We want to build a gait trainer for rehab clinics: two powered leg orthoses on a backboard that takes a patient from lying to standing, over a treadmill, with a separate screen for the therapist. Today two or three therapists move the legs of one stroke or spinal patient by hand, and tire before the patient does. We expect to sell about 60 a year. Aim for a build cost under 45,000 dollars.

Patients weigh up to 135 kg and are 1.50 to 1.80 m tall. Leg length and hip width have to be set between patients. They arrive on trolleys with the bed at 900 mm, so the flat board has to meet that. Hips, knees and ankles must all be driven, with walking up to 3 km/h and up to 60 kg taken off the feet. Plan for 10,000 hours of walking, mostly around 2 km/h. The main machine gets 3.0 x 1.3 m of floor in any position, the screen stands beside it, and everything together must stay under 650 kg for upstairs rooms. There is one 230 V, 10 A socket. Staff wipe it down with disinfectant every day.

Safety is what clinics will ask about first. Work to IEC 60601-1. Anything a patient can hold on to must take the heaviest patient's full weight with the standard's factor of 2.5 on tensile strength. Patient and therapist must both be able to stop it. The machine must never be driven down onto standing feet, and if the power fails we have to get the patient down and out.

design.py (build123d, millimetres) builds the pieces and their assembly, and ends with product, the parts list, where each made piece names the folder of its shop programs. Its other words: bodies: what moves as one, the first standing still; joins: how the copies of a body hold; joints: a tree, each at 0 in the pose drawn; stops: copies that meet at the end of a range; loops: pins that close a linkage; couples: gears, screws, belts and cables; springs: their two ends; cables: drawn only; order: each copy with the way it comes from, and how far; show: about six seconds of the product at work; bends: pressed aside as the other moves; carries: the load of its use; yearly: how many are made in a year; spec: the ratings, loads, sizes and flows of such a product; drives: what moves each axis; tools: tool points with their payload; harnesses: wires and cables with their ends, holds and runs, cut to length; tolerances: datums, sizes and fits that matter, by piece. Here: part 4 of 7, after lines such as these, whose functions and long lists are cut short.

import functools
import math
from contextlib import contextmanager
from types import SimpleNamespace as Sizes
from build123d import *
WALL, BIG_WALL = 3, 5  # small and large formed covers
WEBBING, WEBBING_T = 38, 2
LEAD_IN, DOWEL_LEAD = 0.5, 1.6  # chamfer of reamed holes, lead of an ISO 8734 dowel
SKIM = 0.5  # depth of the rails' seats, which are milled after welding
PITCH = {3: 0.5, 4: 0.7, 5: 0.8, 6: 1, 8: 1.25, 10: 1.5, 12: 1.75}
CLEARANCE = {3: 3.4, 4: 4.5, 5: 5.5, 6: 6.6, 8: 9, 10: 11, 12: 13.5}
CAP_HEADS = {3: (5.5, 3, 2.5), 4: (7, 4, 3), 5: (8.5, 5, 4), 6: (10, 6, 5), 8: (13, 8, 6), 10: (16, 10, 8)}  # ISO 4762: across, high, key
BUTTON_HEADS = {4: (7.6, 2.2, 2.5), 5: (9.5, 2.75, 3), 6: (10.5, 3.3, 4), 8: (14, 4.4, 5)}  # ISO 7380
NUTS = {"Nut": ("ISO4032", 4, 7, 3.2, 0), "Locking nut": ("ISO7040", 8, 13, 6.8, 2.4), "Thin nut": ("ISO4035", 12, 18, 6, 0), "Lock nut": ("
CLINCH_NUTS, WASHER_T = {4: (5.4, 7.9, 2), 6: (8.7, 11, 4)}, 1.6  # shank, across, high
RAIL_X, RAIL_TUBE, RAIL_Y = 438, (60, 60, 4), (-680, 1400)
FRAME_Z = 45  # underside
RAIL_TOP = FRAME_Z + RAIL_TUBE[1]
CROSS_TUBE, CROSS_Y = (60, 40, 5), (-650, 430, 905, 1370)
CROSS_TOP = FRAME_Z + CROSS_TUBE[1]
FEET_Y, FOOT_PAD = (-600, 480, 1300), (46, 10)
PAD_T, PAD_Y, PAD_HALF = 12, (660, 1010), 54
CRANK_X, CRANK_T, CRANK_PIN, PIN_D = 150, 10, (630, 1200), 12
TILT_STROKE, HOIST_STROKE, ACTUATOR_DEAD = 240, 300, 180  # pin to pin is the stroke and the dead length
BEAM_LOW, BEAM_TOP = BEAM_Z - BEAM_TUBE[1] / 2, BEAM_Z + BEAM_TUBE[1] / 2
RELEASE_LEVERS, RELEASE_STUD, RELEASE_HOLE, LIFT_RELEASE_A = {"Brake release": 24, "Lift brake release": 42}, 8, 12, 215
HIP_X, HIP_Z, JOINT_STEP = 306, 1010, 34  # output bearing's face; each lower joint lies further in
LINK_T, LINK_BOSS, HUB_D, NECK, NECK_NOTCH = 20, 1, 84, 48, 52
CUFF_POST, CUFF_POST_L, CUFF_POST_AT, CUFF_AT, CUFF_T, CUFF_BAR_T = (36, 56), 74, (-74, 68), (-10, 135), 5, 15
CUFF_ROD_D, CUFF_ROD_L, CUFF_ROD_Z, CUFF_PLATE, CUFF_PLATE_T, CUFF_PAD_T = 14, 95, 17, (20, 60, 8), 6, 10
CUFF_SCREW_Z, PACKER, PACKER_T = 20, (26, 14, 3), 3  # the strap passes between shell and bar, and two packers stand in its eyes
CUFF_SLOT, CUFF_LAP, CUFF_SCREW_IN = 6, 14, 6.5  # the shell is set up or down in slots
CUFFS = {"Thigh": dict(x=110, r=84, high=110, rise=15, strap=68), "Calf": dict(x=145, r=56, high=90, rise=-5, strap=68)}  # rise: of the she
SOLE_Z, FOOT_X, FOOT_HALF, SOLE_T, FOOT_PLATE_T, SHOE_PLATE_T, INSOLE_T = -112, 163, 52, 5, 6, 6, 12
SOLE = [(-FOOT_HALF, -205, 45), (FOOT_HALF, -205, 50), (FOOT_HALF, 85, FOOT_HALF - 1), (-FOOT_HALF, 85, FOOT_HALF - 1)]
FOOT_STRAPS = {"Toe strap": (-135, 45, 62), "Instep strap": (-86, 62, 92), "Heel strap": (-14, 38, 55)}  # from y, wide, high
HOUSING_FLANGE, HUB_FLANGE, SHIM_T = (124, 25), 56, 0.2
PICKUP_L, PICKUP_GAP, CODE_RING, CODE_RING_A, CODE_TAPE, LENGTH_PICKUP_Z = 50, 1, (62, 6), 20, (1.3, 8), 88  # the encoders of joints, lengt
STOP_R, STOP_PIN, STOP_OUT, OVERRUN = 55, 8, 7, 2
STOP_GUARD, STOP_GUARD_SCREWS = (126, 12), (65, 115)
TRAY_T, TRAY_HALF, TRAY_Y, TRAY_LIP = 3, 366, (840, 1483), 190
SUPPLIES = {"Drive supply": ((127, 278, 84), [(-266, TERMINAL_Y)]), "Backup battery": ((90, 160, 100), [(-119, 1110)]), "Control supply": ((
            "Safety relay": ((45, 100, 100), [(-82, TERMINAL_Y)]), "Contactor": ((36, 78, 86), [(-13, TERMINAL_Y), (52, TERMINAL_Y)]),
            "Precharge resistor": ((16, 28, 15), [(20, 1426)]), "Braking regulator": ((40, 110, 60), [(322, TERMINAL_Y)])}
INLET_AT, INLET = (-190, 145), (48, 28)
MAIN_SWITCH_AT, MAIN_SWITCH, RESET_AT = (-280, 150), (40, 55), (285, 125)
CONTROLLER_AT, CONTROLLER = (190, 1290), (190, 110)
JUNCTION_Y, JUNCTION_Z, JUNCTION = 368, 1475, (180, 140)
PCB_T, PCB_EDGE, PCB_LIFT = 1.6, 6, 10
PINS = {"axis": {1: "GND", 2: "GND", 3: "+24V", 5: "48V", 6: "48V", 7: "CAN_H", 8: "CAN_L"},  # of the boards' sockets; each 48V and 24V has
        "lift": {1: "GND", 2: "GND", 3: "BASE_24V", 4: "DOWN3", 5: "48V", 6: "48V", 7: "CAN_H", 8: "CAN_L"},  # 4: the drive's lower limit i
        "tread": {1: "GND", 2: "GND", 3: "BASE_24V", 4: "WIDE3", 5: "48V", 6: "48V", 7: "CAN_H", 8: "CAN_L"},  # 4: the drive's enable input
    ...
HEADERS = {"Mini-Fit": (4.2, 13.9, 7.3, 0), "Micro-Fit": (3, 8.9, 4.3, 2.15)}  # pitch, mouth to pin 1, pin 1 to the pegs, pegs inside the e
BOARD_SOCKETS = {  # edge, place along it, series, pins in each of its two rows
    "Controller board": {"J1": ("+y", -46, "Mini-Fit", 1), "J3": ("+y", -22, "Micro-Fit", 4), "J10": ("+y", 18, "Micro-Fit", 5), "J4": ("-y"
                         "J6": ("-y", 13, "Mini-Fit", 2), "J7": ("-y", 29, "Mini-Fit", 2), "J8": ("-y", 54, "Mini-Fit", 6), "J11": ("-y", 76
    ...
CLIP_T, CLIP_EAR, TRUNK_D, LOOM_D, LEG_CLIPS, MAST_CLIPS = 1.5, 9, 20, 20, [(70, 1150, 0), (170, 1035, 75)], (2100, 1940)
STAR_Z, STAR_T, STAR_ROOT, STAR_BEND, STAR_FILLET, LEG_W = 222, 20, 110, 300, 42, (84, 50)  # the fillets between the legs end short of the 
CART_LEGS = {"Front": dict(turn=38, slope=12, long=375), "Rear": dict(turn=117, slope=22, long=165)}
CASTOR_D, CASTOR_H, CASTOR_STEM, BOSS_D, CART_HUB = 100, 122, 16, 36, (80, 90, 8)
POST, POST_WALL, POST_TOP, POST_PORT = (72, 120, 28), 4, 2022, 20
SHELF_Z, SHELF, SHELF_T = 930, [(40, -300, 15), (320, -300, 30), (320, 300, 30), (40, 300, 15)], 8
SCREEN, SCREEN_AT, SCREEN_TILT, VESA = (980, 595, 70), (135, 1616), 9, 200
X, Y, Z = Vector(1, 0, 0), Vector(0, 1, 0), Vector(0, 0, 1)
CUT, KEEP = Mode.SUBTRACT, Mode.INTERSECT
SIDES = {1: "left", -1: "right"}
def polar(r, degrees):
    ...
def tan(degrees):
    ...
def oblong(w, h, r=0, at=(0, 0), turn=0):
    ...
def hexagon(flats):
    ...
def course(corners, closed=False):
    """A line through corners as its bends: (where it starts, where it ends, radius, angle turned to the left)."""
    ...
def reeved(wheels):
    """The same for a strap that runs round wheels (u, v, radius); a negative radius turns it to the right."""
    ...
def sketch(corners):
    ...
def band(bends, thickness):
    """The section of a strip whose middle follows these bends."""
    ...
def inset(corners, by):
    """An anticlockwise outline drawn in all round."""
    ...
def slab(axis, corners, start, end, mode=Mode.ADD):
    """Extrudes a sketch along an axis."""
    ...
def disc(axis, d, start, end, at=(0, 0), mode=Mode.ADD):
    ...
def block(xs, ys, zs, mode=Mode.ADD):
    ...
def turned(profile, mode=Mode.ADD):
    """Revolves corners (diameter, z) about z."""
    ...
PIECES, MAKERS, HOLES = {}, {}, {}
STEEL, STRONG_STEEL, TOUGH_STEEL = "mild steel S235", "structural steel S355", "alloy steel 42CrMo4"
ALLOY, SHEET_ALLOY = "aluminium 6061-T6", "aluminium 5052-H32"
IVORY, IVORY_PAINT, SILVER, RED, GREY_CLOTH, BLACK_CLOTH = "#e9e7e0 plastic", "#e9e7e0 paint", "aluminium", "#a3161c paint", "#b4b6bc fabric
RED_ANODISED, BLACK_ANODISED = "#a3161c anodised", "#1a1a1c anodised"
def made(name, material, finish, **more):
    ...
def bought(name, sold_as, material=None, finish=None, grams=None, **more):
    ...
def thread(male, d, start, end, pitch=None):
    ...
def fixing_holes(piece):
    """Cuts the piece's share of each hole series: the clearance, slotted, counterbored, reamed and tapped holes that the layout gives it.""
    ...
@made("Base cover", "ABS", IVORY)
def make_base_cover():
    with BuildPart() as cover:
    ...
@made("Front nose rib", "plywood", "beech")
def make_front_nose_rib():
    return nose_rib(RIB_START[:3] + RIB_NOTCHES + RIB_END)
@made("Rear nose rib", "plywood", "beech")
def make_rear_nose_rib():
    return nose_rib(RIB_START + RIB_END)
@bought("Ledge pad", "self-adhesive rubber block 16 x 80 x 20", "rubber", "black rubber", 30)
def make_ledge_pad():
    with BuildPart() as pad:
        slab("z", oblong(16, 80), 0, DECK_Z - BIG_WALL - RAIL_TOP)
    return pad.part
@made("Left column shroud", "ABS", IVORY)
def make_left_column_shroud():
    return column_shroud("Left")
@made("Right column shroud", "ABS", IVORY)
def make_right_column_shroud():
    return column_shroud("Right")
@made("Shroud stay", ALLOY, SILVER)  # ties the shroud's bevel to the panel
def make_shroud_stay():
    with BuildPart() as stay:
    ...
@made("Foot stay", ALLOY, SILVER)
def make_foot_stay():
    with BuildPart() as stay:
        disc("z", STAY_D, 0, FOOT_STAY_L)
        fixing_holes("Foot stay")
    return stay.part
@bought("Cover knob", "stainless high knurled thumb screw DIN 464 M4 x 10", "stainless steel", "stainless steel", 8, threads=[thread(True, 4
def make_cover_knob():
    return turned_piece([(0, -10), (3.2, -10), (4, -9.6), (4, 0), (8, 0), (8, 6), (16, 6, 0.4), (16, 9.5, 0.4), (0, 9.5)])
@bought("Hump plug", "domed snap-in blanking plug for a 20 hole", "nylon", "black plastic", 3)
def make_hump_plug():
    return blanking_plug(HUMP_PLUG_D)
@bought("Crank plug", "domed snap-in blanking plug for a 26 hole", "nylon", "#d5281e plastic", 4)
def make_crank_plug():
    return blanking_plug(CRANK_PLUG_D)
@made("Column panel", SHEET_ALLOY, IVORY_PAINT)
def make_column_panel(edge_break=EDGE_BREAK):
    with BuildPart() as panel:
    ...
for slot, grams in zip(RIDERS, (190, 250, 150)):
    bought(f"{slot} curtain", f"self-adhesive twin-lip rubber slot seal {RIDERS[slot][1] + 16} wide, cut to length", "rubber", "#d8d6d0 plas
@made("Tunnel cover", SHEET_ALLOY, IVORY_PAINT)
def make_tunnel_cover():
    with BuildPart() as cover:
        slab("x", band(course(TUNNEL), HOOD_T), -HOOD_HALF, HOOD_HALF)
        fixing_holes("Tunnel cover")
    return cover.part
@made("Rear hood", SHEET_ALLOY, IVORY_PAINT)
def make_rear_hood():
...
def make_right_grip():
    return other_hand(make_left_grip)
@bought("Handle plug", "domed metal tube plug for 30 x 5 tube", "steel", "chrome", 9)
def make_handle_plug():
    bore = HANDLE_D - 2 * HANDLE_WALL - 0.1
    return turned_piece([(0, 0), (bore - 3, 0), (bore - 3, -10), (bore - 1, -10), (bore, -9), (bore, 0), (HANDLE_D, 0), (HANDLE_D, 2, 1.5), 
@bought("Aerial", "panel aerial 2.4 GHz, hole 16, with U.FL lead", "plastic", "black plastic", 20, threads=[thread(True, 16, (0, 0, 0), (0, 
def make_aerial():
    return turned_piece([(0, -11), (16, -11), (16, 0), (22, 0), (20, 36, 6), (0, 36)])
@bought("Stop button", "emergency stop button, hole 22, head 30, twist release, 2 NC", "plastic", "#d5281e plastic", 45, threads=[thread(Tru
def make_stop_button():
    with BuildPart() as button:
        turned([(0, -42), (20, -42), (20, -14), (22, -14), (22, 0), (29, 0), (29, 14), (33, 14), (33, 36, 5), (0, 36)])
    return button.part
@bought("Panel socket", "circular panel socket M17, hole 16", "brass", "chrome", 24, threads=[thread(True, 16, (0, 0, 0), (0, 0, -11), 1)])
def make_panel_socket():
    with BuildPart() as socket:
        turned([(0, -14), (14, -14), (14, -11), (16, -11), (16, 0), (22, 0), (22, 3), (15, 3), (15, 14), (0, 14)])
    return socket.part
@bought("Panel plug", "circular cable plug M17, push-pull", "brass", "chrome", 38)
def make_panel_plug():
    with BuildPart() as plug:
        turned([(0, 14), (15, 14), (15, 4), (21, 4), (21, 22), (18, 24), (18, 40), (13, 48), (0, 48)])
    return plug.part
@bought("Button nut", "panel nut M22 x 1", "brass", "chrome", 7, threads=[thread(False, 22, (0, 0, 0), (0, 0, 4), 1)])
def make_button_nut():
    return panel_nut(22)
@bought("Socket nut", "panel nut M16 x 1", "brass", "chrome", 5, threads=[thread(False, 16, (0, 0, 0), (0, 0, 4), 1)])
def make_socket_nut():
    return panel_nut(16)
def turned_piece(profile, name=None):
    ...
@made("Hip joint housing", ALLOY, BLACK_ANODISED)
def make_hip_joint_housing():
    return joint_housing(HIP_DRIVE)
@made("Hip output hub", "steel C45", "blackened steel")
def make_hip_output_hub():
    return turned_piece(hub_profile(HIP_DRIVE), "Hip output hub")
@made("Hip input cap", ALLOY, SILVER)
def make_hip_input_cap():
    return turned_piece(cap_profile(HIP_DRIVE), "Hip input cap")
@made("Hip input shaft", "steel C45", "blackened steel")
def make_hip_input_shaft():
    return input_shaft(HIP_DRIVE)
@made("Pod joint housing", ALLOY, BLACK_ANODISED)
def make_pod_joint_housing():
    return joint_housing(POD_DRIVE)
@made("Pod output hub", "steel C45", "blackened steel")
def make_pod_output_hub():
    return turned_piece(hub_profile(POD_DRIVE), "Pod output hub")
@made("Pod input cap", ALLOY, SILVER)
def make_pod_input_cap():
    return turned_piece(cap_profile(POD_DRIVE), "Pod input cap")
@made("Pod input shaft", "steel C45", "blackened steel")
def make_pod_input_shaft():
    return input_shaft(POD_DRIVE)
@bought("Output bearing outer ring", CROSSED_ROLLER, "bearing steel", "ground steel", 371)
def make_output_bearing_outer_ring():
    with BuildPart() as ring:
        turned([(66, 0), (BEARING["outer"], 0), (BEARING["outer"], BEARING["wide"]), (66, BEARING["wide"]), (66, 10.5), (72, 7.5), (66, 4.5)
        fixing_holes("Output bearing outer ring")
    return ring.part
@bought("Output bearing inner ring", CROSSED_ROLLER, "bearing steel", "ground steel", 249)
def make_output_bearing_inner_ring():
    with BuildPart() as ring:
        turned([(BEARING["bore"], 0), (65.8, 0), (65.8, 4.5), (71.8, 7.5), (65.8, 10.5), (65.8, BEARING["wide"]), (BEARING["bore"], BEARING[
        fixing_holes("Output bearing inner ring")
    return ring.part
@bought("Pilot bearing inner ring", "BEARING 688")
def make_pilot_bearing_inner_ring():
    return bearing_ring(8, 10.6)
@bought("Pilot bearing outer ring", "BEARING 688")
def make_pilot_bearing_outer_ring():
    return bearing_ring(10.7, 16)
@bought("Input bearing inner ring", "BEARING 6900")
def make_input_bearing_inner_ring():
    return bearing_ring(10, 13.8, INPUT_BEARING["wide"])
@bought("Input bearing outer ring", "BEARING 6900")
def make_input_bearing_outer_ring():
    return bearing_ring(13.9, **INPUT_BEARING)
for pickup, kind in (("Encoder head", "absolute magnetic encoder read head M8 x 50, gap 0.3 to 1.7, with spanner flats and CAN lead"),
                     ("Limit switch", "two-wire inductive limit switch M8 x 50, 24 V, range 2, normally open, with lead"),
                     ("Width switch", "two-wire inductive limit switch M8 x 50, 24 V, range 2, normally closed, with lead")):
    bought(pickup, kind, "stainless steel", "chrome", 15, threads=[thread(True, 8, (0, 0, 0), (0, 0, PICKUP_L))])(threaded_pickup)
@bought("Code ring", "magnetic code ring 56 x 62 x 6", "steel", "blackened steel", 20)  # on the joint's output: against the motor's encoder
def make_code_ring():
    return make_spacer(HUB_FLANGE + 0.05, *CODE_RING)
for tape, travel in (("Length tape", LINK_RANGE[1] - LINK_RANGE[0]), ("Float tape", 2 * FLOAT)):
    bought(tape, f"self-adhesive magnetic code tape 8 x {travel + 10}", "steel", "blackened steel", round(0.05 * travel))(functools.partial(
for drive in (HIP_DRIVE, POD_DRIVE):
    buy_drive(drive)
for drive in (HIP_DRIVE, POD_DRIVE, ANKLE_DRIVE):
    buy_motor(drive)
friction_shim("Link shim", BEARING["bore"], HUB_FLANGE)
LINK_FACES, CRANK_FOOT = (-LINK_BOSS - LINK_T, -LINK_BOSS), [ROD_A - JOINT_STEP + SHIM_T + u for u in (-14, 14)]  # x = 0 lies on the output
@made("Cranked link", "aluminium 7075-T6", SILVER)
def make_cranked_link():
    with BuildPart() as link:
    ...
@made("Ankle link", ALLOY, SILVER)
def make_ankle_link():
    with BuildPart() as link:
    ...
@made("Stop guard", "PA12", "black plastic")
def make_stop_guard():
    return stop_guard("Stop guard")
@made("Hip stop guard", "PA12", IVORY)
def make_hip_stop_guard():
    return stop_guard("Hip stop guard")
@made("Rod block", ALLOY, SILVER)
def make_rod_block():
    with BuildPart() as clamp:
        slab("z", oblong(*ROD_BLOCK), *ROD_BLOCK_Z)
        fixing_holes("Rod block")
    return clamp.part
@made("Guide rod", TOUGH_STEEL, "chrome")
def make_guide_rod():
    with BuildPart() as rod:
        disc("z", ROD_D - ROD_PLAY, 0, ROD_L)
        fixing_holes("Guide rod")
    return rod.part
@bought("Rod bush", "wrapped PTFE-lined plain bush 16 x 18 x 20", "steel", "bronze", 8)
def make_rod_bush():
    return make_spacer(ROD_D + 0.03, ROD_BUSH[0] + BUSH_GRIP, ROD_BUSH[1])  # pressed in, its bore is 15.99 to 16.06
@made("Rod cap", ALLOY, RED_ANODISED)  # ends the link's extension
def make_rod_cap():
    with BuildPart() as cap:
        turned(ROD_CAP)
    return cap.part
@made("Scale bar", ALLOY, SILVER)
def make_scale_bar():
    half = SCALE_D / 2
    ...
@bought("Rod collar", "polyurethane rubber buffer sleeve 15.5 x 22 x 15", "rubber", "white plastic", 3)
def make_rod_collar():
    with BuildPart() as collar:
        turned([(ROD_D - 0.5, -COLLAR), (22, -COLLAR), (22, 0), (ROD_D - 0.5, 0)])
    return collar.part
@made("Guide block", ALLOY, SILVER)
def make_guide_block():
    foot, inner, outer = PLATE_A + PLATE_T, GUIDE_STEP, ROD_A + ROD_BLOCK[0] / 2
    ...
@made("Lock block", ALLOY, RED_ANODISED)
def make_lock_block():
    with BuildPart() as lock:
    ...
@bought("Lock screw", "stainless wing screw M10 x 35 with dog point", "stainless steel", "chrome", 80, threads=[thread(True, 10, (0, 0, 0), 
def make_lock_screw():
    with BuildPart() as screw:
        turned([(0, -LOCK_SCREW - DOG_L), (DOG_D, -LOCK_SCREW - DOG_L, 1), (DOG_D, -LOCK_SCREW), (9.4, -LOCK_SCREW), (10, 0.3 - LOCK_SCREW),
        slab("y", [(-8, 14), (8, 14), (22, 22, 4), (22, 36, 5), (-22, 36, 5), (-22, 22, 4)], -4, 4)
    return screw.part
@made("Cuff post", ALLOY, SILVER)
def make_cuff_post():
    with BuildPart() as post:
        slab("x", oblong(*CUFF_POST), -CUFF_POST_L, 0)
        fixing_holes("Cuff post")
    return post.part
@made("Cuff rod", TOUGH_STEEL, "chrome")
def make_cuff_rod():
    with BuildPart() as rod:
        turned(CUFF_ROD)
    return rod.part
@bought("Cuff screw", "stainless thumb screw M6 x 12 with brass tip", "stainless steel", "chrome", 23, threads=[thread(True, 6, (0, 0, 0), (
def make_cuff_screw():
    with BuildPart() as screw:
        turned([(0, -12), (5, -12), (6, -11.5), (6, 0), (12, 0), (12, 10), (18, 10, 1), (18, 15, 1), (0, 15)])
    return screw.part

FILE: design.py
@made("Cuff bar", ALLOY, SILVER)
def make_cuff_bar():
    (y0, z0), (y1, z1), w = CUFF_POST_AT, CUFF_AT, CUFF_LAP
    with BuildPart() as bar:
        slab("x", [(y0 - w, z0 - 31, 10), (y0 + w, z0 - 31, 10), (y0 + w, z0 + 4, 8), (y1 - w, z1 - 20, 4), (y1 - w, z1 - 38, 6), (y1 + w, z1 - 38, 6), (y1 + w, z1 + 38, 6), (y1 - w, z1 + 38, 6), (y0 - w, z0 + 30, 10)],
             -CUFF_BAR_T / 2, CUFF_BAR_T / 2)
        fixing_holes("Cuff bar")
    return bar.part


@made("Cuff plate", "stainless steel 304", "stainless steel")  # it lies sunk in the pad
def make_cuff_plate():
    with BuildPart() as plate:
        slab("x", oblong(*CUFF_PLATE), -CUFF_PLATE_T / 2, CUFF_PLATE_T / 2)
        fixing_holes("Cuff plate")
    return plate.part


@bought("Plate pad", "self-adhesive foam pad 20 x 60 x 4", "foam", "black rubber", 0.5)
def make_plate_pad():
    with BuildPart() as pad:
        slab("x", oblong(*CUFF_PLATE), -CUFF_PAD_T, -CUFF_PLATE_T)
    return pad.part


@made("Cuff packer", "stainless steel 304", "stainless steel")
def make_cuff_packer():
    with BuildPart() as packer:
        slab("x", oblong(*PACKER), -PACKER_T, 0)
        disc("x", CLEARANCE[6], -PACKER_T, 0, mode=CUT)
    return packer.part


def strap_wheels(cuff):
    """What the strap bends round: the shell's outer edge, its back, its inner edge, and the front of the limb."""
    r, edge = CUFFS[cuff]["r"] + CUFF_T + WEBBING_T / 2, 3 * WEBBING_T
    return [(r - edge, -CUFF_LAP - 8, edge), (0, CUFF_LAP, r), (edge - r, -CUFF_LAP - 8, edge), (0, -CUFF_LAP, CUFFS[cuff]["r"] - CUFF_PAD_T)]


def strap_closure(cuff):
    """Where the strap's ends meet at its loop, and the way it runs there."""
    wheels = strap_wheels(cuff)
    (start, *_), (end, *_) = reeved([wheels[-1], wheels[0]])
    return (start + end) / 2, (end - start).normalized()


def cuff_course(cuff, layer):
    """The shell and its pad cup the limb from behind; the strap runs round the outside of the shell, and closes in front."""
    if layer == "strap":
        middle, way = strap_closure(cuff)
        return reeved([tuple(middle + way), *strap_wheels(cuff), tuple(middle - way)])
    r = CUFFS[cuff]["r"] + {"shell": CUFF_T / 2, "pad": -CUFF_PAD_T / 2}[layer]
    return reeved([(r, -CUFF_LAP - 8, 0), (0, CUFF_LAP, r), (-r, -CUFF_LAP - 8, 0)])


def cuff_strap(cuff):
    with BuildPart() as strap:
        add(webbing(cuff_course(cuff, "strap"), CUFFS[cuff]["strap"], axis="z"))
        for k in SIDES:
            slab("x", inset(oblong(*PACKER, (0, k * CUFF_SCREW_Z)), -0.2), 0, 2 * CUFFS[cuff]["r"], CUT)
    return strap.part


@made("Thigh cuff", ALLOY, BLACK_ANODISED)
def make_thigh_cuff():
    return webbing(cuff_course("Thigh", "shell"), CUFFS["Thigh"]["high"], CUFF_T, "z", "Thigh cuff")


@made("Calf cuff", ALLOY, BLACK_ANODISED)
def make_calf_cuff():
    return webbing(cuff_course("Calf", "shell"), CUFFS["Calf"]["high"], CUFF_T, "z", "Calf cuff")


def cuff_pad(cuff):
    with BuildPart() as pad:
        add(webbing(cuff_course(cuff, "pad"), CUFFS[cuff]["high"] + 6, CUFF_PAD_T, "z"))
        slab("x", inset(oblong(*CUFF_PLATE, (0, -CUFFS[cuff]["rise"])), -1), -CUFFS[cuff]["r"], CUFFS[cuff]["r"], CUT)  # for the cuff plate, left or right
    return pad.part


@made("Thigh pad", "foam", "black rubber")
def make_thigh_pad():
    return cuff_pad("Thigh")


@made("Calf pad", "foam", "black rubber")
def make_calf_pad():
    return cuff_pad("Calf")


@made("Thigh strap", "fabric", BLACK_CLOTH)
def make_thigh_strap():
    return cuff_strap("Thigh")


@made("Calf strap", "fabric", BLACK_CLOTH)
def make_calf_strap():
    return cuff_strap("Calf")


@bought("Strap loop", "steel ladder lock buckle for 70 mm webbing, 3 kN", "stainless steel", "stainless steel", 55)
def make_strap_loop():
    with BuildPart() as loop:
        slab("x", oblong(24, 80, 9), -WEBBING_T - 3, 3)
        block((0.3 - WEBBING_T, -0.3), (-12, 12), (-35, 35), CUT)
        for s in SIDES:
            slab("x", oblong(5, 70, 0, (5.5 * s, 0)), -WEBBING_T - 3, 3, CUT)
    return loop.part


@made("Foot plate", "aluminium 7075-T6", SILVER)
def make_foot_plate():
    ear = HIP_X - 2 * JOINT_STEP - FOOT_X
    with BuildPart() as plate:
        slab("z", [*SOLE[:2], (FOOT_HALF, -50, 20), (ear, -28, 6), (ear, 28, 6), (FOOT_HALF - 8, SOLE[2][1], 40), SOLE[3]], -FOOT_PLATE_T / 2, FOOT_PLATE_T / 2)
        fixing_holes("Foot plate")
    return plate.part


SHOE_SCREWS = {strap: [(s * 25, y + wide // 2) for s in SIDES] for strap, (y, wide, _) in FOOT_STRAPS.items()}
SHOE_T = WEBBING_T + SHOE_PLATE_T


@made("Sole", "rubber", "black rubber")
def make_sole():
    with BuildPart() as sole:
        slab("z", SOLE, -SOLE_T / 2, SOLE_T / 2)
        with Locations(sum(SHOE_SCREWS.values(), [])):
            Hole(5.5)
    return sole.part


@made("Shoe plate", ALLOY, SILVER)  # clamps the three straps to the foot plate
def make_shoe_plate():
    with BuildPart() as plate:
        slab("z", inset(SOLE, 3 * WEBBING_T), -SHOE_PLATE_T / 2, SHOE_PLATE_T / 2)
        fixing_holes("Shoe plate")
    return plate.part


@made("Insole", "foam", "black rubber")
def make_insole():
    with BuildPart() as insole:
        slab("z", inset(SOLE, 2 * WEBBING_T), -INSOLE_T / 2, INSOLE_T / 2)
    return insole.part


BINDING_R, TONGUE_T = FOOT_HALF - 1.5 * WEBBING_T, 5
HEEL_H, HEEL_CUP = 80, reeved([(BINDING_R + WEBBING_T, -50, 0), (0, SOLE[2][1] - FOOT_HALF, BINDING_R + WEBBING_T), (-BINDING_R - WEBBING_T, -50, 0)])


def binding(strap):
    """Both ends lie under the shoe plate; the heel's strap passes under it, and ends on the heel cup."""
    low, high, r = WEBBING_T / 2, FOOT_STRAPS[strap][2] + SHOE_T + INSOLE_T, 1.5 * WEBBING_T
    if strap == "Heel strap":
        return course([(-BINDING_R, high), (-BINDING_R, low, r), (BINDING_R, low, r), (BINDING_R, high)])
    return reeved([(1, low, 0), (BINDING_R - r, low + r, r), (0, high - BINDING_R, BINDING_R), (r - BINDING_R, low + r, r), (-1, low, 0)])


def tongue():
    r, middle = BINDING_R - (WEBBING_T + TONGUE_T) / 2, FOOT_STRAPS["Instep strap"][2] + SHOE_T + INSOLE_T - BINDING_R
    return reeved([(r, middle - 35, 0), (0, middle, r), (-r, middle - 35, 0)])


@made("Heel cup", "fabric", BLACK_CLOTH)
def make_heel_cup():
    return webbing(HEEL_CUP, HEEL_H, axis="z")


@made("Toe strap", "fabric", BLACK_CLOTH)
def make_toe_strap():
    return webbing(binding("Toe strap"), FOOT_STRAPS["Toe strap"][1], axis="y", name="Toe strap")


@made("Instep strap", "fabric", "#3a3b40 fabric")
def make_instep_strap():
    return webbing(binding("Instep strap"), FOOT_STRAPS["Instep strap"][1], axis="y", name="Instep strap")


@made("Heel strap", "fabric", BLACK_CLOTH)
def make_heel_strap():
    return webbing(binding("Heel strap"), FOOT_STRAPS["Heel strap"][1], axis="y", name="Heel strap")


@made("Instep pad", "foam", "black rubber")
def make_instep_pad():
    return webbing(tongue(), FOOT_STRAPS["Instep strap"][1] + 6, TONGUE_T, "y")


@bought("Shoe buckle", "sew-on ladder buckle 20", "acetal", "black plastic", 3)
def make_shoe_buckle():
    with BuildPart() as case:
        slab("x", oblong(26, 24, 4), 0, 5)
        for z in (-5, 5):
            slab("x", oblong(20, 5, 1, (0, z)), 0, 5, CUT)
    return case.part


# ================================================================ electrics
TRAY = [(TRAY_Y[0], CROSS_TOP + TRAY_T / 2), (TRAY_Y[1], CROSS_TOP + TRAY_T / 2, 1.5 * TRAY_T), (TRAY_Y[1], TRAY_LIP)]
JUNCTION_BRACKET = [(JUNCTION_Y + 45, BEAM_TOP + TRAY_T / 2), (JUNCTION_Y, BEAM_TOP + TRAY_T / 2, 1.5 * TRAY_T), (JUNCTION_Y, JUNCTION_Z + JUNCTION[1] / 2 + 108)]


@made("Electrics tray", "galvanised steel DX51D", "zinc steel")
def make_electrics_tray():
    with BuildPart() as tray:
        slab("x", band(course(TRAY), TRAY_T), -TRAY_HALF, TRAY_HALF)
        slab("y", oblong(INLET[0] + 0.2, INLET[1] + 0.2, 2, INLET_AT), TRAY_Y[1] - 5, TRAY_Y[1] + 5, CUT)  # IEC 60320 C14 inlet module
        fixing_holes("Electrics tray")
    return tray.part


@made("Junction bracket", "galvanised steel DX51D", "zinc steel")
def make_junction_bracket():
    return webbing(course(JUNCTION_BRACKET), JUNCTION[0] + 10, TRAY_T, name="Junction bracket")


def case_on_lugs(name):
    """Origin: under the middle of the terminal face, which looks toward +y."""
    w, long, h = SUPPLIES[name][0]
    with BuildPart() as case:
        block((-w / 2, w / 2), (-long, 0), (0, h))
        block((-w / 2 - 14, w / 2 + 14), (-long / 2 - 20, -long / 2 + 20), (0, 2))
        fixing_holes(name)
    return case.part


@bought("Drive supply", "enclosed medical power supply 230 V to 48 V, 1500 W, with fan", "aluminium", SILVER, 3000)
def make_drive_supply():
    return case_on_lugs("Drive supply")


@bought("Control supply", "enclosed dc converter 48 V to 24 V, 240 W, with input fuse", "aluminium", SILVER, 620)
def make_control_supply():
    return case_on_lugs("Control supply")


@bought("Contactor", "safety contactor 48 V dc 40 A with mirror contact, coil 24 V 4 W", "plastic", "grey plastic", 420)
def make_contactor():
    return case_on_lugs("Contactor")


@bought("Safety relay", "two-channel safety relay 24 V 2 W with cross-fault detection, monitored reset and feedback loop, contacts 8 A", "plastic", "yellow plastic", 280)
def make_safety_relay():
    return case_on_lugs("Safety relay")


@bought("Precharge resistor", "aluminium-housed resistor 47 ohm 25 W", "aluminium", SILVER, 16)
def make_precharge_resistor():
    return case_on_lugs("Precharge resistor")


@bought("Backup battery", "dc backup unit 48 V 120 Wh, LiFePO4, with charger, protection, thermistor, 20 A fuse, and signal contacts for mains good and battery good", "aluminium", "black paint", 1900)
def make_backup_battery():
    return case_on_lugs("Backup battery")


@bought("Braking regulator", "shunt regulator for 48 V drives, in line to 35 A, clamps at 54 V, with 50 W resistor and thermal cut-out", "aluminium", SILVER, 380)
def make_braking_regulator():
    return case_on_lugs("Braking regulator")


@bought("Mains inlet", "snap-in IEC C14 inlet with medical filter and two 10 A fuses, 250 V", "plastic", "black plastic", 90)
def make_mains_inlet():
    with BuildPart() as inlet:
        slab("y", oblong(*INLET, 2), -45, 0)
        slab("y", oblong(INLET[0] + 8, INLET[1] + 8, 3), 0, 4)
        slab("y", oblong(24, 17, 3, (-9, 0)), -12, 4, CUT)
        slab("y", oblong(12, 19, 1, (15, 0)), 4, 5)  # fuse drawer
        for s in SIDES:
            slab("z", [(s * 20, -TRAY_T - 0.1), (s * (INLET[0] / 2 + 0.7), -TRAY_T - 0.1), (s * 20, -30)], -5, 5)
    return inlet.part


@bought("Main switch", "rotary cam main switch, hole 22, three poles, 32 A at 250 V ac or 60 V dc", "plastic", "black plastic", 130, threads=[thread(True, 22, (0, 0, 0), (0, 0, 10), 1)])
def make_main_switch():
    side, deep = MAIN_SWITCH
    with BuildPart() as switch:
        slab("z", oblong(side, side, 4), -deep, 0)
        disc("z", 22, 0, 10)
        slab("z", oblong(8, 19, 2), 10, 30)
    return switch.part


@bought("Reset button", "flush push button, hole 22, 1 NO, 24 V", "plastic", "blue plastic", 25, threads=[thread(True, 22, (0, 0, 0), (0, 0, -14), 1)])
def make_reset_button():
    return turned_piece([(0, -30), (20, -30), (20, -14), (22, -14), (22, 0), (29, 0), (29, 8, 1), (22, 8), (22, 7), (0, 7)])


def pinout(kind, branch=None):
    return {pin: f"{branch}_{net}" if net in ("48V", "24V") else net for pin, net in PINS[kind].items()}


def stop_pins(start, end):
    """Both channels of the stop circuit and the lift's limit loop, between two of three stations: 1 before the left hip unit, 2 between the two, 3 after the right one."""
    return dict(enumerate((loop.format(station) for loop in ("STOP{}_A", "STOP{}_B", "DOWN{}") for station in (start, end)), 1))


def board_holes(size):
    return [(u * (size[0] / 2 - PCB_EDGE), v * (size[1] / 2 - PCB_EDGE)) for u in (-1, 0, 1) for v in SIDES]


def at_edge(size, edge, along, aside, inward):
    """A place on a board, measured from the middle of a socket's mouth."""
    w, h = (side / 2 - inward for side in size)
    return {"+y": (along + aside, h), "-y": (along - aside, -h), "+x": (w, along - aside), "-x": (-w, along + aside)}[edge]


def circuit_board(name, size):
    with BuildPart() as board:
        slab("z", oblong(*size), 0, PCB_T)
        for edge, along, series, rows in BOARD_SOCKETS[name].values():
            pitch, deep, peg, drawn_in = HEADERS[series]
            for aside in {s * (pitch * (rows - 1) / 2 - drawn_in) * (rows > 3) for s in SIDES}:
                disc("z", 3, 0, PCB_T, at_edge(size, edge, along, aside, deep - peg), CUT)
        fixing_holes(name)
    return board.part


@made("Controller board", "FR4", "green plastic")
def make_controller_board():
    return circuit_board("Controller board", CONTROLLER)


@made("Junction board", "FR4", "green plastic")
def make_junction_board():
    return circuit_board("Junction board", JUNCTION)


# ================================================================ cart
def cart_leg(leg):
    """The middle line of a leg, as (radius, z), and its end."""
    slope, mid = CART_LEGS[leg]["slope"], STAR_Z + STAR_T / 2
    reach = STAR_BEND * tan(slope / 2)
    end = Vector(STAR_ROOT + reach, mid) + polar(reach + CART_LEGS[leg]["long"], -slope)
    return course([(0, mid), (STAR_ROOT + reach, mid, STAR_BEND), (end.X, end.Y)]), end


def leg_taper(leg):
    return [(0, -LEG_W[0] / 2), (CART_LEGS[leg]["long"], -LEG_W[1] / 2, 22), (CART_LEGS[leg]["long"], LEG_W[1] / 2, 22), (0, LEG_W[0] / 2)]


def star_outline(tips):
    """The cart's foot seen flat, with the given corners at the end of each leg."""
    legs = sorted((s * size["turn"], leg) for leg, size in CART_LEGS.items() for s in SIDES)
    corners = []
    for (turn, leg), (after, _) in zip(legs, legs[1:] + legs[:1]):
        half = (after - turn) % 360 / 2
        corners += [(*tuple(Vector(c[0], c[1]).rotate(Axis.Z, turn))[:2], *c[2:]) for c in tips(leg)]
        corners.append((*tuple(polar(LEG_W[0] / 2 / math.sin(math.radians(half)), turn + half))[:2], STAR_FILLET))
    return corners


@made("Cart foot", SHEET_ALLOY, "#a9adb6 paint")
def make_cart_foot():
    legs = []
    for leg, size in CART_LEGS.items():
        line, _ = cart_leg(leg)
        start, end = line[1][:2]
        bend = Solid.revolve(Plane.YZ.offset(start.X) * sketch(oblong(LEG_W[0], STAR_T, 0, (0, start.Y))), size["slope"], Axis((start.X, 0, start.Y - STAR_BEND), Y))
        taper = Pos(end.X, 0, end.Y) * Rot(0, size["slope"], 0) * Solid.extrude(Plane.XY.offset(-STAR_T / 2) * sketch(leg_taper(leg)), Z * STAR_T)
        legs += [Rot(0, 0, s * size["turn"]) * part for s in SIDES for part in (bend, taper)]
    with BuildPart() as foot:
        slab("z", star_outline(lambda leg: [(STAR_ROOT, -LEG_W[0] / 2), (STAR_ROOT, LEG_W[0] / 2)]), STAR_Z, STAR_Z + STAR_T)
        add(legs)
        fixing_holes("Cart foot")
    return foot.part


def castor_spot(leg):
    """Radius of a leg's castor, and the height of the leg's underside there."""
    slope = CART_LEGS[leg]["slope"]
    under = cart_leg(leg)[1] - polar(28, -slope) - polar(STAR_T / 2, 90 - slope)
    return under.X, under.Y


def castor_boss(leg):
    high, rise = castor_spot(leg)[1] - CASTOR_H, BOSS_D * tan(CART_LEGS[leg]["slope"])
    with BuildPart() as boss:
        disc("z", BOSS_D, 0, 60)
        slab("y", [(-BOSS_D, high + rise), (BOSS_D, high - rise), (BOSS_D, 70), (-BOSS_D, 70)], -BOSS_D, BOSS_D, CUT)
        fixing_holes(f"{leg} castor boss")
    return boss.part


@made("Front castor boss", ALLOY, "#a9adb6 paint")
def make_front_castor_boss():
    return castor_boss("Front")


@made("Rear castor boss", ALLOY, "#a9adb6 paint")
def make_rear_castor_boss():
    return castor_boss("Rear")


def cart_brace(leg):
    (r, z), slope, low = castor_spot(leg), tan(CART_LEGS[leg]["slope"]), STAR_Z - CART_HUB[1] + 4
    with BuildPart() as brace:
        slab("y", [(CART_HUB[0] / 2, low), (r - 34, z - 6), (r - 34, z + 34 * slope), (r - 80, z + 80 * slope), (CART_HUB[0] / 2, low + 56)], -5, 5)
    return brace.part


@made("Front brace", SHEET_ALLOY, "#a9adb6 paint")
def make_front_brace():
    return cart_brace("Front")


@made("Rear brace", SHEET_ALLOY, "#a9adb6 paint")
def make_rear_brace():
    return cart_brace("Rear")


@made("Cart hub", ALLOY, "#a9adb6 paint")
def make_cart_hub():
    with BuildPart() as hub:
        disc("z", CART_HUB[0], -CART_HUB[1], 0)
        Hole(CART_HUB[0] / 2 - CART_HUB[2])
    return hub.part


@made("Cart post", "aluminium 6063-T6", SILVER)
def make_cart_post():
    with BuildPart() as post:
        with BuildSketch():
            RectangleRounded(*POST)
            for s in SIDES:  # two cable ducts beside a web with two screw ports
                with Locations((0, s * 32.5)):
                    RectangleRounded(POST[0] - 2 * POST_WALL, 47, 23, mode=CUT)
            RectangleRounded(24, 10, 4, mode=CUT)
        extrude(amount=POST_TOP - STAR_Z - STAR_T)
        fixing_holes("Cart post")
    return post.part


@made("Post cap", SHEET_ALLOY, SILVER)
def make_post_cap():
    with BuildPart() as cap:
        slab("z", oblong(*POST), 0, WALL)
        fixing_holes("Post cap")
    return cap.part


CASTOR = "twin-wheel swivel castor 100 with brake, stem M12"


@bought("Castor fork", CASTOR, "nylon and steel", "#d8d4cf plastic", 260, threads=[thread(True, 12, (0, 0, CASTOR_H), (0, 0, CASTOR_H + CASTOR_STEM))])
def make_castor_fork():
    with BuildPart() as fork:
        turned([(0, 60), (24, 60), (24, CASTOR_H), (12, CASTOR_H), (12, CASTOR_H + CASTOR_STEM), (0, CASTOR_H + CASTOR_STEM)])
        slab("y", [(-8, 60, 4), (20, 20, 10), (70, 30, 20), (70, 96, 6), (88, 108, 2), (86, 113, 2), (50, 104, 10), (-8, 110, 4)], -12, 12)
        disc("y", CASTOR_D - 18, -32, 32, (34, CASTOR_D / 2))
    return fork.part


@bought("Castor tyre", CASTOR, "rubber", "#3c3c40 plastic", 50)
def make_castor_tyre():
    with BuildPart() as tyre:
        turned([(CASTOR_D - 18, -9), (CASTOR_D, -9, 4), (CASTOR_D, 9, 4), (CASTOR_D - 18, 9)])
    return tyre.part


BRACKET_T, SHELF_PAD = 4, 2
SHELF_BRACKET = [(POST[0] / 2 + BRACKET_T / 2, SHELF_Z - 70), (POST[0] / 2 + BRACKET_T / 2, SHELF_Z - SHELF_PAD - BRACKET_T / 2, 1.5 * BRACKET_T), (240, SHELF_Z - SHELF_PAD - BRACKET_T / 2)]
SCREEN_UP = polar(1, 90 + SCREEN_TILT)
SCREEN_BACK = Vector(SCREEN_AT) - polar(SCREEN[2] + BRACKET_T / 2, SCREEN_TILT)
SCREEN_KNEE = SCREEN_BACK + SCREEN_UP * ((SHELF_BRACKET[0][0] - SCREEN_BACK.X) / SCREEN_UP.X)
SCREEN_BRACKET = [(SCREEN_KNEE.X, SCREEN_KNEE.Y + 90), (SCREEN_KNEE.X, SCREEN_KNEE.Y, 1.5 * BRACKET_T), tuple(SCREEN_BACK - SCREEN_UP * (VESA / 2 + 20))[:2]]


@made("Shelf bracket", STEEL, "#a9adb6 paint")
def make_shelf_bracket():
    return webbing(course(SHELF_BRACKET), 150, BRACKET_T, "y", "Shelf bracket")


@made("Screen bracket", STEEL, "black paint")  # VESA 200 x 200
def make_screen_bracket():
    return webbing(course(SCREEN_BRACKET), VESA + 40, BRACKET_T, "y", "Screen bracket")


@bought("Shelf", "toughened glass shelf 600 x 280 x 8, drilled", "glass", "clear", 3350)
def make_shelf():
    with BuildPart() as shelf:
        slab("z", SHELF, 0, SHELF_T)
        fixing_holes("Shelf")
    return shelf.part


@bought("Screen", "43 inch all-in-one panel computer with battery and wireless link, VESA 200", "plastic and glass", "#1b1a1f plastic", 13500)  # its charging lead is left out
def make_screen():
    w, h, deep = SCREEN
    with BuildPart() as screen:
        slab("x", oblong(w, h, 8), -22, 0)
        slab("x", oblong(w - 120, h - 150, 30, (0, -70)), -deep, -22)
        slab("x", oblong(w - 36, h - 44, 0, (0, 4)), -2, 0, CUT)
        fixing_holes("Screen")
    return screen.part


@bought("Keyboard", "wireless keyboard", "plastic", "#5a5a60 plastic", 380)
def make_keyboard():
    with BuildPart() as keyboard:
        slab("z", oblong(120, 290, 8), 0, 10)
        with Locations((0, 0, 10)), GridLocations(20, 19.5, 5, 14):
            Box(16, 16, 6)
    return keyboard.part


@bought("Mouse", "wireless mouse", "plastic", "black plastic", 80)
def make_mouse():
    with BuildPart() as mouse:
        slab("z", oblong(104, 60, 29), 0, 32)
        fillet(mouse.edges().group_by(Axis.Z)[-1], 26)
    return mouse.part


# ================================================================ standard parts, by size
def make_screw(kind, d, length):
    """Origin under the head, shank toward -z."""
    head, high, key = {"Cap": CAP_HEADS, "Button": BUTTON_HEADS, "Set": {d: (d, 0, d / 2)}}[kind][d]
    crown = {"Cap": [(d, 0), (head, 0), (head, high), (0, high)], "Button": [(d, 0), (head, 0), (head, 0.15 * high), (0.8 * head, 0.65 * high), (0.45 * head, high), (0, high)],
             "Set": [(d, 0), (0, 0)]}[kind]
    with BuildPart() as screw:
        turned([(0, -length), (0.76 * d, -length), (d, 0.12 * d - length), *crown])
        slab("z", hexagon(key), crown[-1][1] - 0.45 * d, crown[-1][1], CUT)
    return screw.part


def make_standoff(d, length):
    """Male and female hexagon standoff, standing on z = 0."""
    with BuildPart() as post:
        slab("z", hexagon({3: 5.5, 4: 8}[d]), 0, length)
        disc("z", d, -STANDOFF_STUD, 0)
        disc("z", d, length - min(length - 2, STANDOFF_THREAD), length, mode=CUT)
    return post.part


STANDOFF_STUD, STANDOFF_THREAD = 6, 10


def make_spacer(bore, outer, length):
    with BuildPart() as spacer:
        turned([(bore, 0), (outer, 0), (outer, length), (bore, length)])
    return spacer.part


def make_clip(d):
    """Origin: on the face under the cable, which runs along y."""
    with BuildPart() as band:
        disc("y", d + 2 * CLIP_T, -6, 6, (0, d / 2 + CLIP_T))
        slab("z", [(0, -6), (d / 2 + CLIP_EAR + 6, -6, 5), (d / 2 + CLIP_EAR + 6, 6, 5), (0, 6)], 0, 2 * CLIP_T)
        disc("y", d, -6, 6, (0, d / 2 + CLIP_T), CUT)
        disc("z", CLEARANCE[4], 0, 4, (d / 2 + CLIP_EAR, 0), CUT)
    return band.part


def make_grommet(bore, seat, wall):
    with BuildPart() as ring:
        turned([(bore, 2), (seat + 5, 2), (seat + 5, 0), (seat, 0), (seat, -wall), (seat + 2, -wall), (seat - 1, -wall - 3), (bore, -wall - 3)])
    return ring.part


@bought("Wood insert", "screw-in wood insert M4 x 10", "steel", "zinc steel", 2, threads=[thread(True, 8, (0, 0, 0), (0, 0, -10), -2), thread(False, 4, (0, 0, 0), (0, 0, -10))])
def make_wood_insert():
    with BuildPart() as insert:
        turned([(4, -10), (8, -10), (8, 0), (4, 0)])
    return insert.part


@bought("Stop pin", "hardened dowel pin 8 m6 x 32, steel, ISO 8734", "hardened steel", "ground steel", 12.5)
def make_stop_pin():
    with BuildPart() as pin:
        disc("z", STOP_PIN, 0, HOUSING_FLANGE[1] + STOP_OUT)
        chamfer(pin.edges().filter_by(GeomType.CIRCLE), 0.6)
    return pin.part


@bought("Column dowel", "hardened dowel pin 8 m6 x 24, steel, ISO 8734", "hardened steel", "ground steel", 9.4)
def make_column_dowel():
    with BuildPart() as pin:
        with Locations((0, 0, DOWEL_LEAD)):
            Cylinder(STOP_PIN / 2, 2 * PAD_T - DOWEL_LEAD, align=(Align.CENTER, Align.CENTER, Align.MIN))
        fillet(pin.edges().sort_by(Axis.Z)[-1], 0.08 * STOP_PIN)
        Cone(STOP_PIN / 2 - DOWEL_LEAD * tan(15), STOP_PIN / 2, DOWEL_LEAD, align=(Align.CENTER, Align.CENTER, Align.MIN))
    return pin.part


def make_nut(d, flats, high, collar):
    with BuildPart() as nut:
        slab("z", hexagon(flats), 0, high)
        if collar:
            disc("z", flats - 1, high, high + collar)
        Hole(d / 2)
    return nut.part


def make_clinch_nut(d):
    shank, outer, high = CLINCH_NUTS[d]
    return turned_piece([(d, -0.9), (shank, -0.9), (shank, 0), (outer, 0), (outer, high), (d, high)])


@bought("Earth stud", "STUD M4x10")
def make_earth_stud():
    return turned_piece([(0, 0), (4, 0), (4, 9.5), (3.1, 10), (0, 10)])


@bought("End washer", "large or penny washer ISO7093 M6, 18 x 1.6, zinc steel", "steel", "zinc steel", 2.8)
def make_end_washer():
    return make_spacer(6.4, 18, WASHER_T)


# ================================================================ layout: every copy, in the order in which it is fitted
PLACE, BODY_OF, ORDER, JOINS, JOINTS, STOPS, LOOPS, COUPLES, DRIVES, TOOLS, HARNESSES = {}, {}, [], [], [], [], [], [], [], [], []
BENDS, SPRINGS, BENCHES, SHEETS = [], [], [ORDER], {}
STANDARDS = {"Cap": "ISO4762", "Button": "ISO7380", "Set": "ISO4026"}


def names(piece):
    return [copy for copy in PLACE if copy.rpartition("-")[0] == piece]


def facing(at, z, x=None):
    return Plane(Vector(at), x_dir=x, z_dir=z).location


def sided(s, x, y, z):
    """On the left as drawn; on the right turned about the upright."""
    return Pos(s * x, y, z) * Rot(0, 0, 90 - 90 * s)


def flipped(s, x, y, z):
    """On the left as drawn; on the right upside down."""
    return Pos(s * x, y, z) * Rot(0, 90 - 90 * s, 0)


def point(place, *at):
    return (place * Pos(*at)).position


def heading(place, way):
    return point(place, way) - place.position


def put(piece, place, body, way=None, travel=None, **how):
    """Fits a copy that comes from that way; with no way, it comes with the copy before it."""
    copy = f"{piece}-{len(names(piece)) + 1}"
    PLACE[copy], BODY_OF[copy] = place, body
    if way is None and not how:
        BENCHES[-1][-1]["put"].append(copy)
    else:
        BENCHES[-1].append({"put": [copy], **(how or {"from": list(way), "travel": travel or 150})})
    return copy


@contextmanager
def bench(group, way=None, travel=300, **how):
    """What is fitted inside is built aside, and then comes from that way."""
    BENCHES.append([])
    yield
    ORDER.append({"group": group, "steps": BENCHES.pop()})
    BENCHES[-1].append({"put": [f"@{group}"], **(how or {"from": list(way), "travel": travel})})


def one_by_one(**how):
    """The copies of the last step are fitted in turn."""
    step = {**BENCHES[-1].pop(), **how}
    BENCHES[-1].extend({**step, "put": [copy]} for copy in step["put"])


def join(how, copy, *others):
    JOINS.extend([copy, other, how] for other in others)
    return copy

def hole(copy, at, along, d, depth, blind=False, **more):
    """Enters a hole, given in the product's frame, with the copy's piece."""
    back, piece = PLACE[copy].inverse(), copy.rpartition("-")[0]
    at, along = point(back, Vector(at)), heading(back, along)
    if "slot" in more:
        more["slot"] = heading(back, more["slot"])
    if all((h["at"] + h["along"] * h["depth"] / 2 - at - along * depth / 2).length > 0.01 for h in HOLES.setdefault(piece, [])):
        HOLES[piece].append(dict(at=at, along=along, d=d, depth=depth, blind=blind, **more))
        if "tap" in more:
            PIECES[piece].setdefault("threads", []).append(thread(False, more["tap"], at, at + along * more["tap_depth"]))


def put_sheet(piece, place, body, way, travel=150):
    """Fits a sheet that is too thin to tap; its nuts and studs are pressed in beforehand."""
    with bench(f"{piece.lower()} {len(names(piece)) + 1}", way, travel):
        sheet = put(piece, place, body, way)
        SHEETS[sheet] = BENCHES[-1]
    return sheet


@contextmanager
def beforehand(sheet):
    BENCHES.append(SHEETS[sheet])
    yield
    BENCHES.pop()


def tap(copy, at, along, d, engaged, wall=None):
    """A thread through a wall, a clinch nut behind a thin sheet, or a blind thread that runs two pitches past the screw's tip."""
    depth = wall or engaged + 2 * PITCH[d]
    if copy in SHEETS and wall < d:
        hole(copy, at, along, CLINCH_NUTS[d][0], wall)
        bought(f"Clinch nut M{d}", f"CLINCH M{d}")(functools.partial(make_clinch_nut, d))
        with beforehand(copy):
            join("press", put(f"Clinch nut M{d}", facing(Vector(at) + along * wall, along), BODY_OF[copy], along, 10), copy)
    else:
        hole(copy, at, along, round(d - PITCH[d], 1), wall or depth + 2 * PITCH[d], not wall, tap=d, tap_depth=depth)


def screws(kind, d, length, spots, way, through, into, wall=None, sink=0, **first):
    """A hole series with its screws. spots lie on the outer face; through: (copy or None, thickness) from the head inward; into: the copy that is tapped, or the body if its thread is there."""
    dry = d == 3 or (kind, d) == ("Button", 4) and length < 16  # of boards, covers and clips
    piece = f"{kind} screw M{d}x{length}" + ("" if dry else ", thread lock")
    bought(piece, f"{STANDARDS[kind]} M{d}x{length}")(functools.partial(make_screw, kind, d, length))
    if sink:
        first["counterbore"] = CAP_HEADS[d][0] + 1, sink
    for k, spot in enumerate(map(Vector, spots)):
        deep = 0
        for copy, thick in through:
            if copy:
                hole(copy, spot - way * deep, -way, CLEARANCE[d], thick, **({} if deep else first))
            deep += thick
        if into in PLACE:
            tap(into, spot - way * deep, -way, d, length + sink - deep, wall)
        put(piece, facing(spot - way * sink, way), BODY_OF.get(into, into), None if k else way, length + sink + 2)


def nut(kind, at, way, body, travel=14):
    standard, d, *sizes = NUTS[kind]
    bought(f"{kind} M{d}", f"{standard} M{d}")(functools.partial(make_nut, d, *sizes))
    return put(f"{kind} M{d}", facing(at, way), body, way, travel)


def standoffs(length, spots, way, into, wall, d=4):
    """Hexagon standoffs screwed into a wall; gives the places of their tops."""
    piece = f"Standoff M{d}x{length:g}"
    threads = [thread(True, d, (0, 0, 0), (0, 0, -STANDOFF_STUD)), thread(False, d, (0, 0, length), (0, 0, max(2, length - STANDOFF_THREAD)))]
    bought(piece, f"hexagon standoff M{d} x {length:g}, male and female", "steel", "zinc steel", round(0.025 * d * d * length), threads=threads)(functools.partial(make_standoff, d, length))
    for k, spot in enumerate(spots):
        put(piece, facing(spot, way), BODY_OF.get(into, into), None if k else way, STANDOFF_STUD + 2)
        if into in PLACE:
            tap(into, spot, -way, d, STANDOFF_STUD, wall)
    return [Vector(spot) + way * length for spot in spots]


def cover_screws(cover, tops, way, wall):
    screws("Button", 4, 10, [top + way * wall for top in tops], way, [(cover, wall)], BODY_OF[cover])


def spacers(bore, outer, length, spots, way, body, material="aluminium"):
    piece = f"Spacer {outer}x{length:g}"
    grams = round(math.pi / 4 * (outer ** 2 - bore ** 2) * length * {"aluminium": 0.0027, "nylon": 0.0011}[material], 1)
    bought(piece, f"{material} spacer sleeve {bore} x {outer} x {length:g}", material, SILVER if material == "aluminium" else "white plastic", grams)(functools.partial(make_spacer, bore, outer, length))
    for k, spot in enumerate(spots):
        put(piece, facing(spot, way), body, None if k else way, length + 5)


def ring(place, pcd, count, z, start=0):
    return [point(place, polar(pcd / 2, start + 360 * k / count) + Z * z) for k in range(count)]


def joint(name, kind, on, moves, at, axis, **more):
    JOINTS.append({"name": name, "type": kind, "on": on, "moves": moves, "at": list(at), "axis": list(axis), **more})


def stop(name, at, *between):
    STOPS.append({"joint": name, "at": at, "between": list(between)})


def couple(follows, drive, *between, **more):
    COUPLES.append({"follows": follows, "drive": drive, "between": list(between), **more})


def fit_spring(piece, size, seat, bodies, way):
    """An upright coil spring; bodies: under it, above it."""
    copy = put(piece, Pos(seat), bodies[0], way, size["fitted_length"] + 60)
    SPRINGS.append({"copy": copy, "from": [bodies[0], list(seat)], "to": [bodies[1], list(seat + Z * size["fitted_length"])]})
    return copy


def fit_guide(piece, size, length, place, onto, wall, stations, body, skim=SKIM, aside=None):
    """A profile rail with its blocks; gives the blocks. On a weldment it lies in a milled seat, and each block carries a shim."""
    up, place = heading(place, Z), place * Pos(0, 0, -skim)
    rail = put(piece, place, BODY_OF[onto], up, 60)
    blocks = [put(f"{piece} block", place * Pos(x, 0, 0), body) for x in stations]
    for covered in (False, True):
        spots = [point(place, x, 0, size["h"]) for x in rail_holes(length) if covered == any(abs(x - at) < size["long"] / 2 + 6 for at in stations)]
        screws("Cap", size["screw"], {5: 16, 6: 20}[size["screw"]], spots, up, [(rail, size["h"])], onto, wall, size["sink"])
    aside = aside or [math.copysign(size["long"] + 12, -sum(stations))] * len(blocks)
    BENCHES[-1][-1]["aside"] = {runner: list(heading(place, X) * by) for runner, by in zip(blocks, aside)}
    for runner in blocks if skim else []:
        join("glue", put(f"Block shim {size['wide']}", PLACE[runner], body, up, 20), runner)
    return blocks


def screw_to_blocks(plate, thick, blocks, size, shim=SKIM):
    for runner in blocks:
        spots = [point(PLACE[runner], u, v, size["top"] + shim + thick) for u, v, _ in oblong(size["along"], size["across"])]
        screws("Cap", size["screw"], {6: 12, 12: 20, 15: 20, 20: 25}[thick], spots, heading(PLACE[runner], Z), [(plate, thick), (None, shim)], runner)


def pin_actuator(piece, stroke, lugs, bodies, way, side, travel=45):
    """An actuator on two clevis pins, which go in from that side."""
    place = PLACE[lugs[0]]
    case, rod = put(piece, place, bodies[0], way, travel), put(f"{piece} rod", place, bodies[1])
    for z, lug in zip((0, stroke + ACTUATOR_DEAD), lugs):
        eye = point(place, 0, 0, z)
        hole(lug, eye + side * CRANK_T / 2, -side, PIN_D + 0.1, CRANK_T, ream=True)
        put("Clevis pin", facing(eye + side * 16.1, side), BODY_OF[lug], side, 42)
        put("E-clip", facing(eye - side * 17.43, side, heading(place, X)), BODY_OF[lug], -heading(place, X), 20)
    return case, rod


def fit_tilt_actuator(name, lugs, side):
    place, bodies = PLACE[lugs[0]], (f"{name} actuator", f"{name} rod")
    joint(f"{name} swing", "hinge", BODY_OF[lugs[0]], bodies[0], place.position, side)
    joint(f"{name} stroke", "slide", *bodies, point(place, 0, 0, 200), heading(place, Z), range=[0, TILT_STROKE])
    LOOPS.append({"between": [bodies[1], BODY_OF[lugs[1]]], "at": list(point(place, 0, 0, TILT_STROKE + ACTUATOR_DEAD)), "axis": list(side)})
    return pin_actuator("Tilt actuator", TILT_STROKE, lugs, bodies, -Z, side, 150)


def fit_rod_cap(rod, place, travel):
    cap = put("Rod cap", place, BODY_OF[rod], -Z, travel)
    screws("Button", 6, 20, [point(place, 0, 0, -10)], -Z, [(None, 10)], rod)
    return cap


def fit_pickup(piece, target, way, into, start, wall, through=0):
    """A read head or switch that looks at a point; its thread in the wall begins this far from that point, and its lock nut sits on the wall or on a plate that it passes through."""
    tap(into, target + way * start, -way, 8, 0, wall)
    copy = put(piece, facing(target + way * PICKUP_GAP, way, Y if way.Z else Z), BODY_OF[into], way, start + through + 2)
    nut("Lock nut", target + way * (start + through), way, BODY_OF[into], PICKUP_L + 3 - start - through)
    return copy


def fit_release(piece, motor, at, way, cover, gap, wall, *approach):
    """The hand lever of a motor's brake, screwed in through a cover."""
    hole(cover, at + way * (gap + wall), -way, RELEASE_HOLE, wall)
    tap(motor, at, -way, 5, RELEASE_STUD)
    put(piece, facing(at, way), BODY_OF[motor], path=[list(move) for move in (way * (gap + wall + RELEASE_STUD + 2), *approach)])


def fit_stop_guard(link, piece="Stop guard"):
    place = PLACE[link]
    guard = put(piece, place, BODY_OF[link], -heading(place, X), 25)
    for angle in STOP_GUARD_SCREWS:
        way = heading(place, Y.rotate(Axis.X, angle))
        screws("Cap", 4, 25, [point(place, LINK_FACES[1] - STOP_GUARD[1] / 2, 0, 0) + way * STOP_GUARD[0] / 2], way, [(guard, (STOP_GUARD[0] - HUB_D) / 2)], link, sink=5)


def fit_belt(belt, pieces, places, bodies, carrier, flats, screw):
    """Two pulleys, each with a set screw on its shaft's flat, and their belt."""
    wheels = []
    for piece, place, body, flat in zip(pieces, places, bodies, flats):
        wheels.append(put(piece, place, body, heading(place, Z), belt["width"] + 12))
        screws("Set", screw, 8, [point(place, 0, flat + 8, belt["width"] / 2 + 2.5)], heading(place, Y), [], body)
    return *wheels, put(pieces[2], places[0], carrier, in_place="wound")


def build_base():
    rails = {s: put("Base rail", sided(1, s * RAIL_X, sum(RAIL_Y) / 2, (FRAME_Z + RAIL_TOP) / 2), "frame", Z) for s in SIDES}
    members = [join("weld", put("Cross member", Pos(0, y, (FRAME_Z + CROSS_TOP) / 2), "frame", Z), *rails.values()) for y in CROSS_Y]
    seats = {s: join("weld", put("Column seat", Pos(s * RAIL_X, sum(PAD_Y) / 2, RAIL_TOP), "frame", Z), rails[s]) for s in SIDES}
    feet = [(s, Vector(s * RAIL_X, y, 0)) for s in SIDES for y in FEET_Y]
    for s, spot in feet:
        pad = join("weld", put("Foot pad", Pos(spot + Z * FRAME_Z), "frame", -Z, 20), rails[s])
        tap(pad, spot + Z * FRAME_Z, -Z, 12, 0, FOOT_PAD[1])
        hole(rails[s], spot + Z * FRAME_Z, Z, 14, RAIL_TUBE[2])
    for k, (_, spot) in enumerate(feet, 1):
        with bench(f"levelling foot {k}", -Z, 45):
            put("Levelling foot", Pos(spot), "frame", Z)
            nut("Thin nut", spot + Z * (FRAME_Z - FOOT_PAD[1] - NUTS["Thin nut"][3]), Z, "frame", 50)
    for s in SIDES:
        for y, way in zip(RAIL_Y, (-Y, Y)):
            join("press", put("Rail cap", facing((s * RAIL_X, y, (FRAME_Z + RAIL_TOP) / 2), way, X), "frame", way, 30), rails[s])
    return rails, members, seats
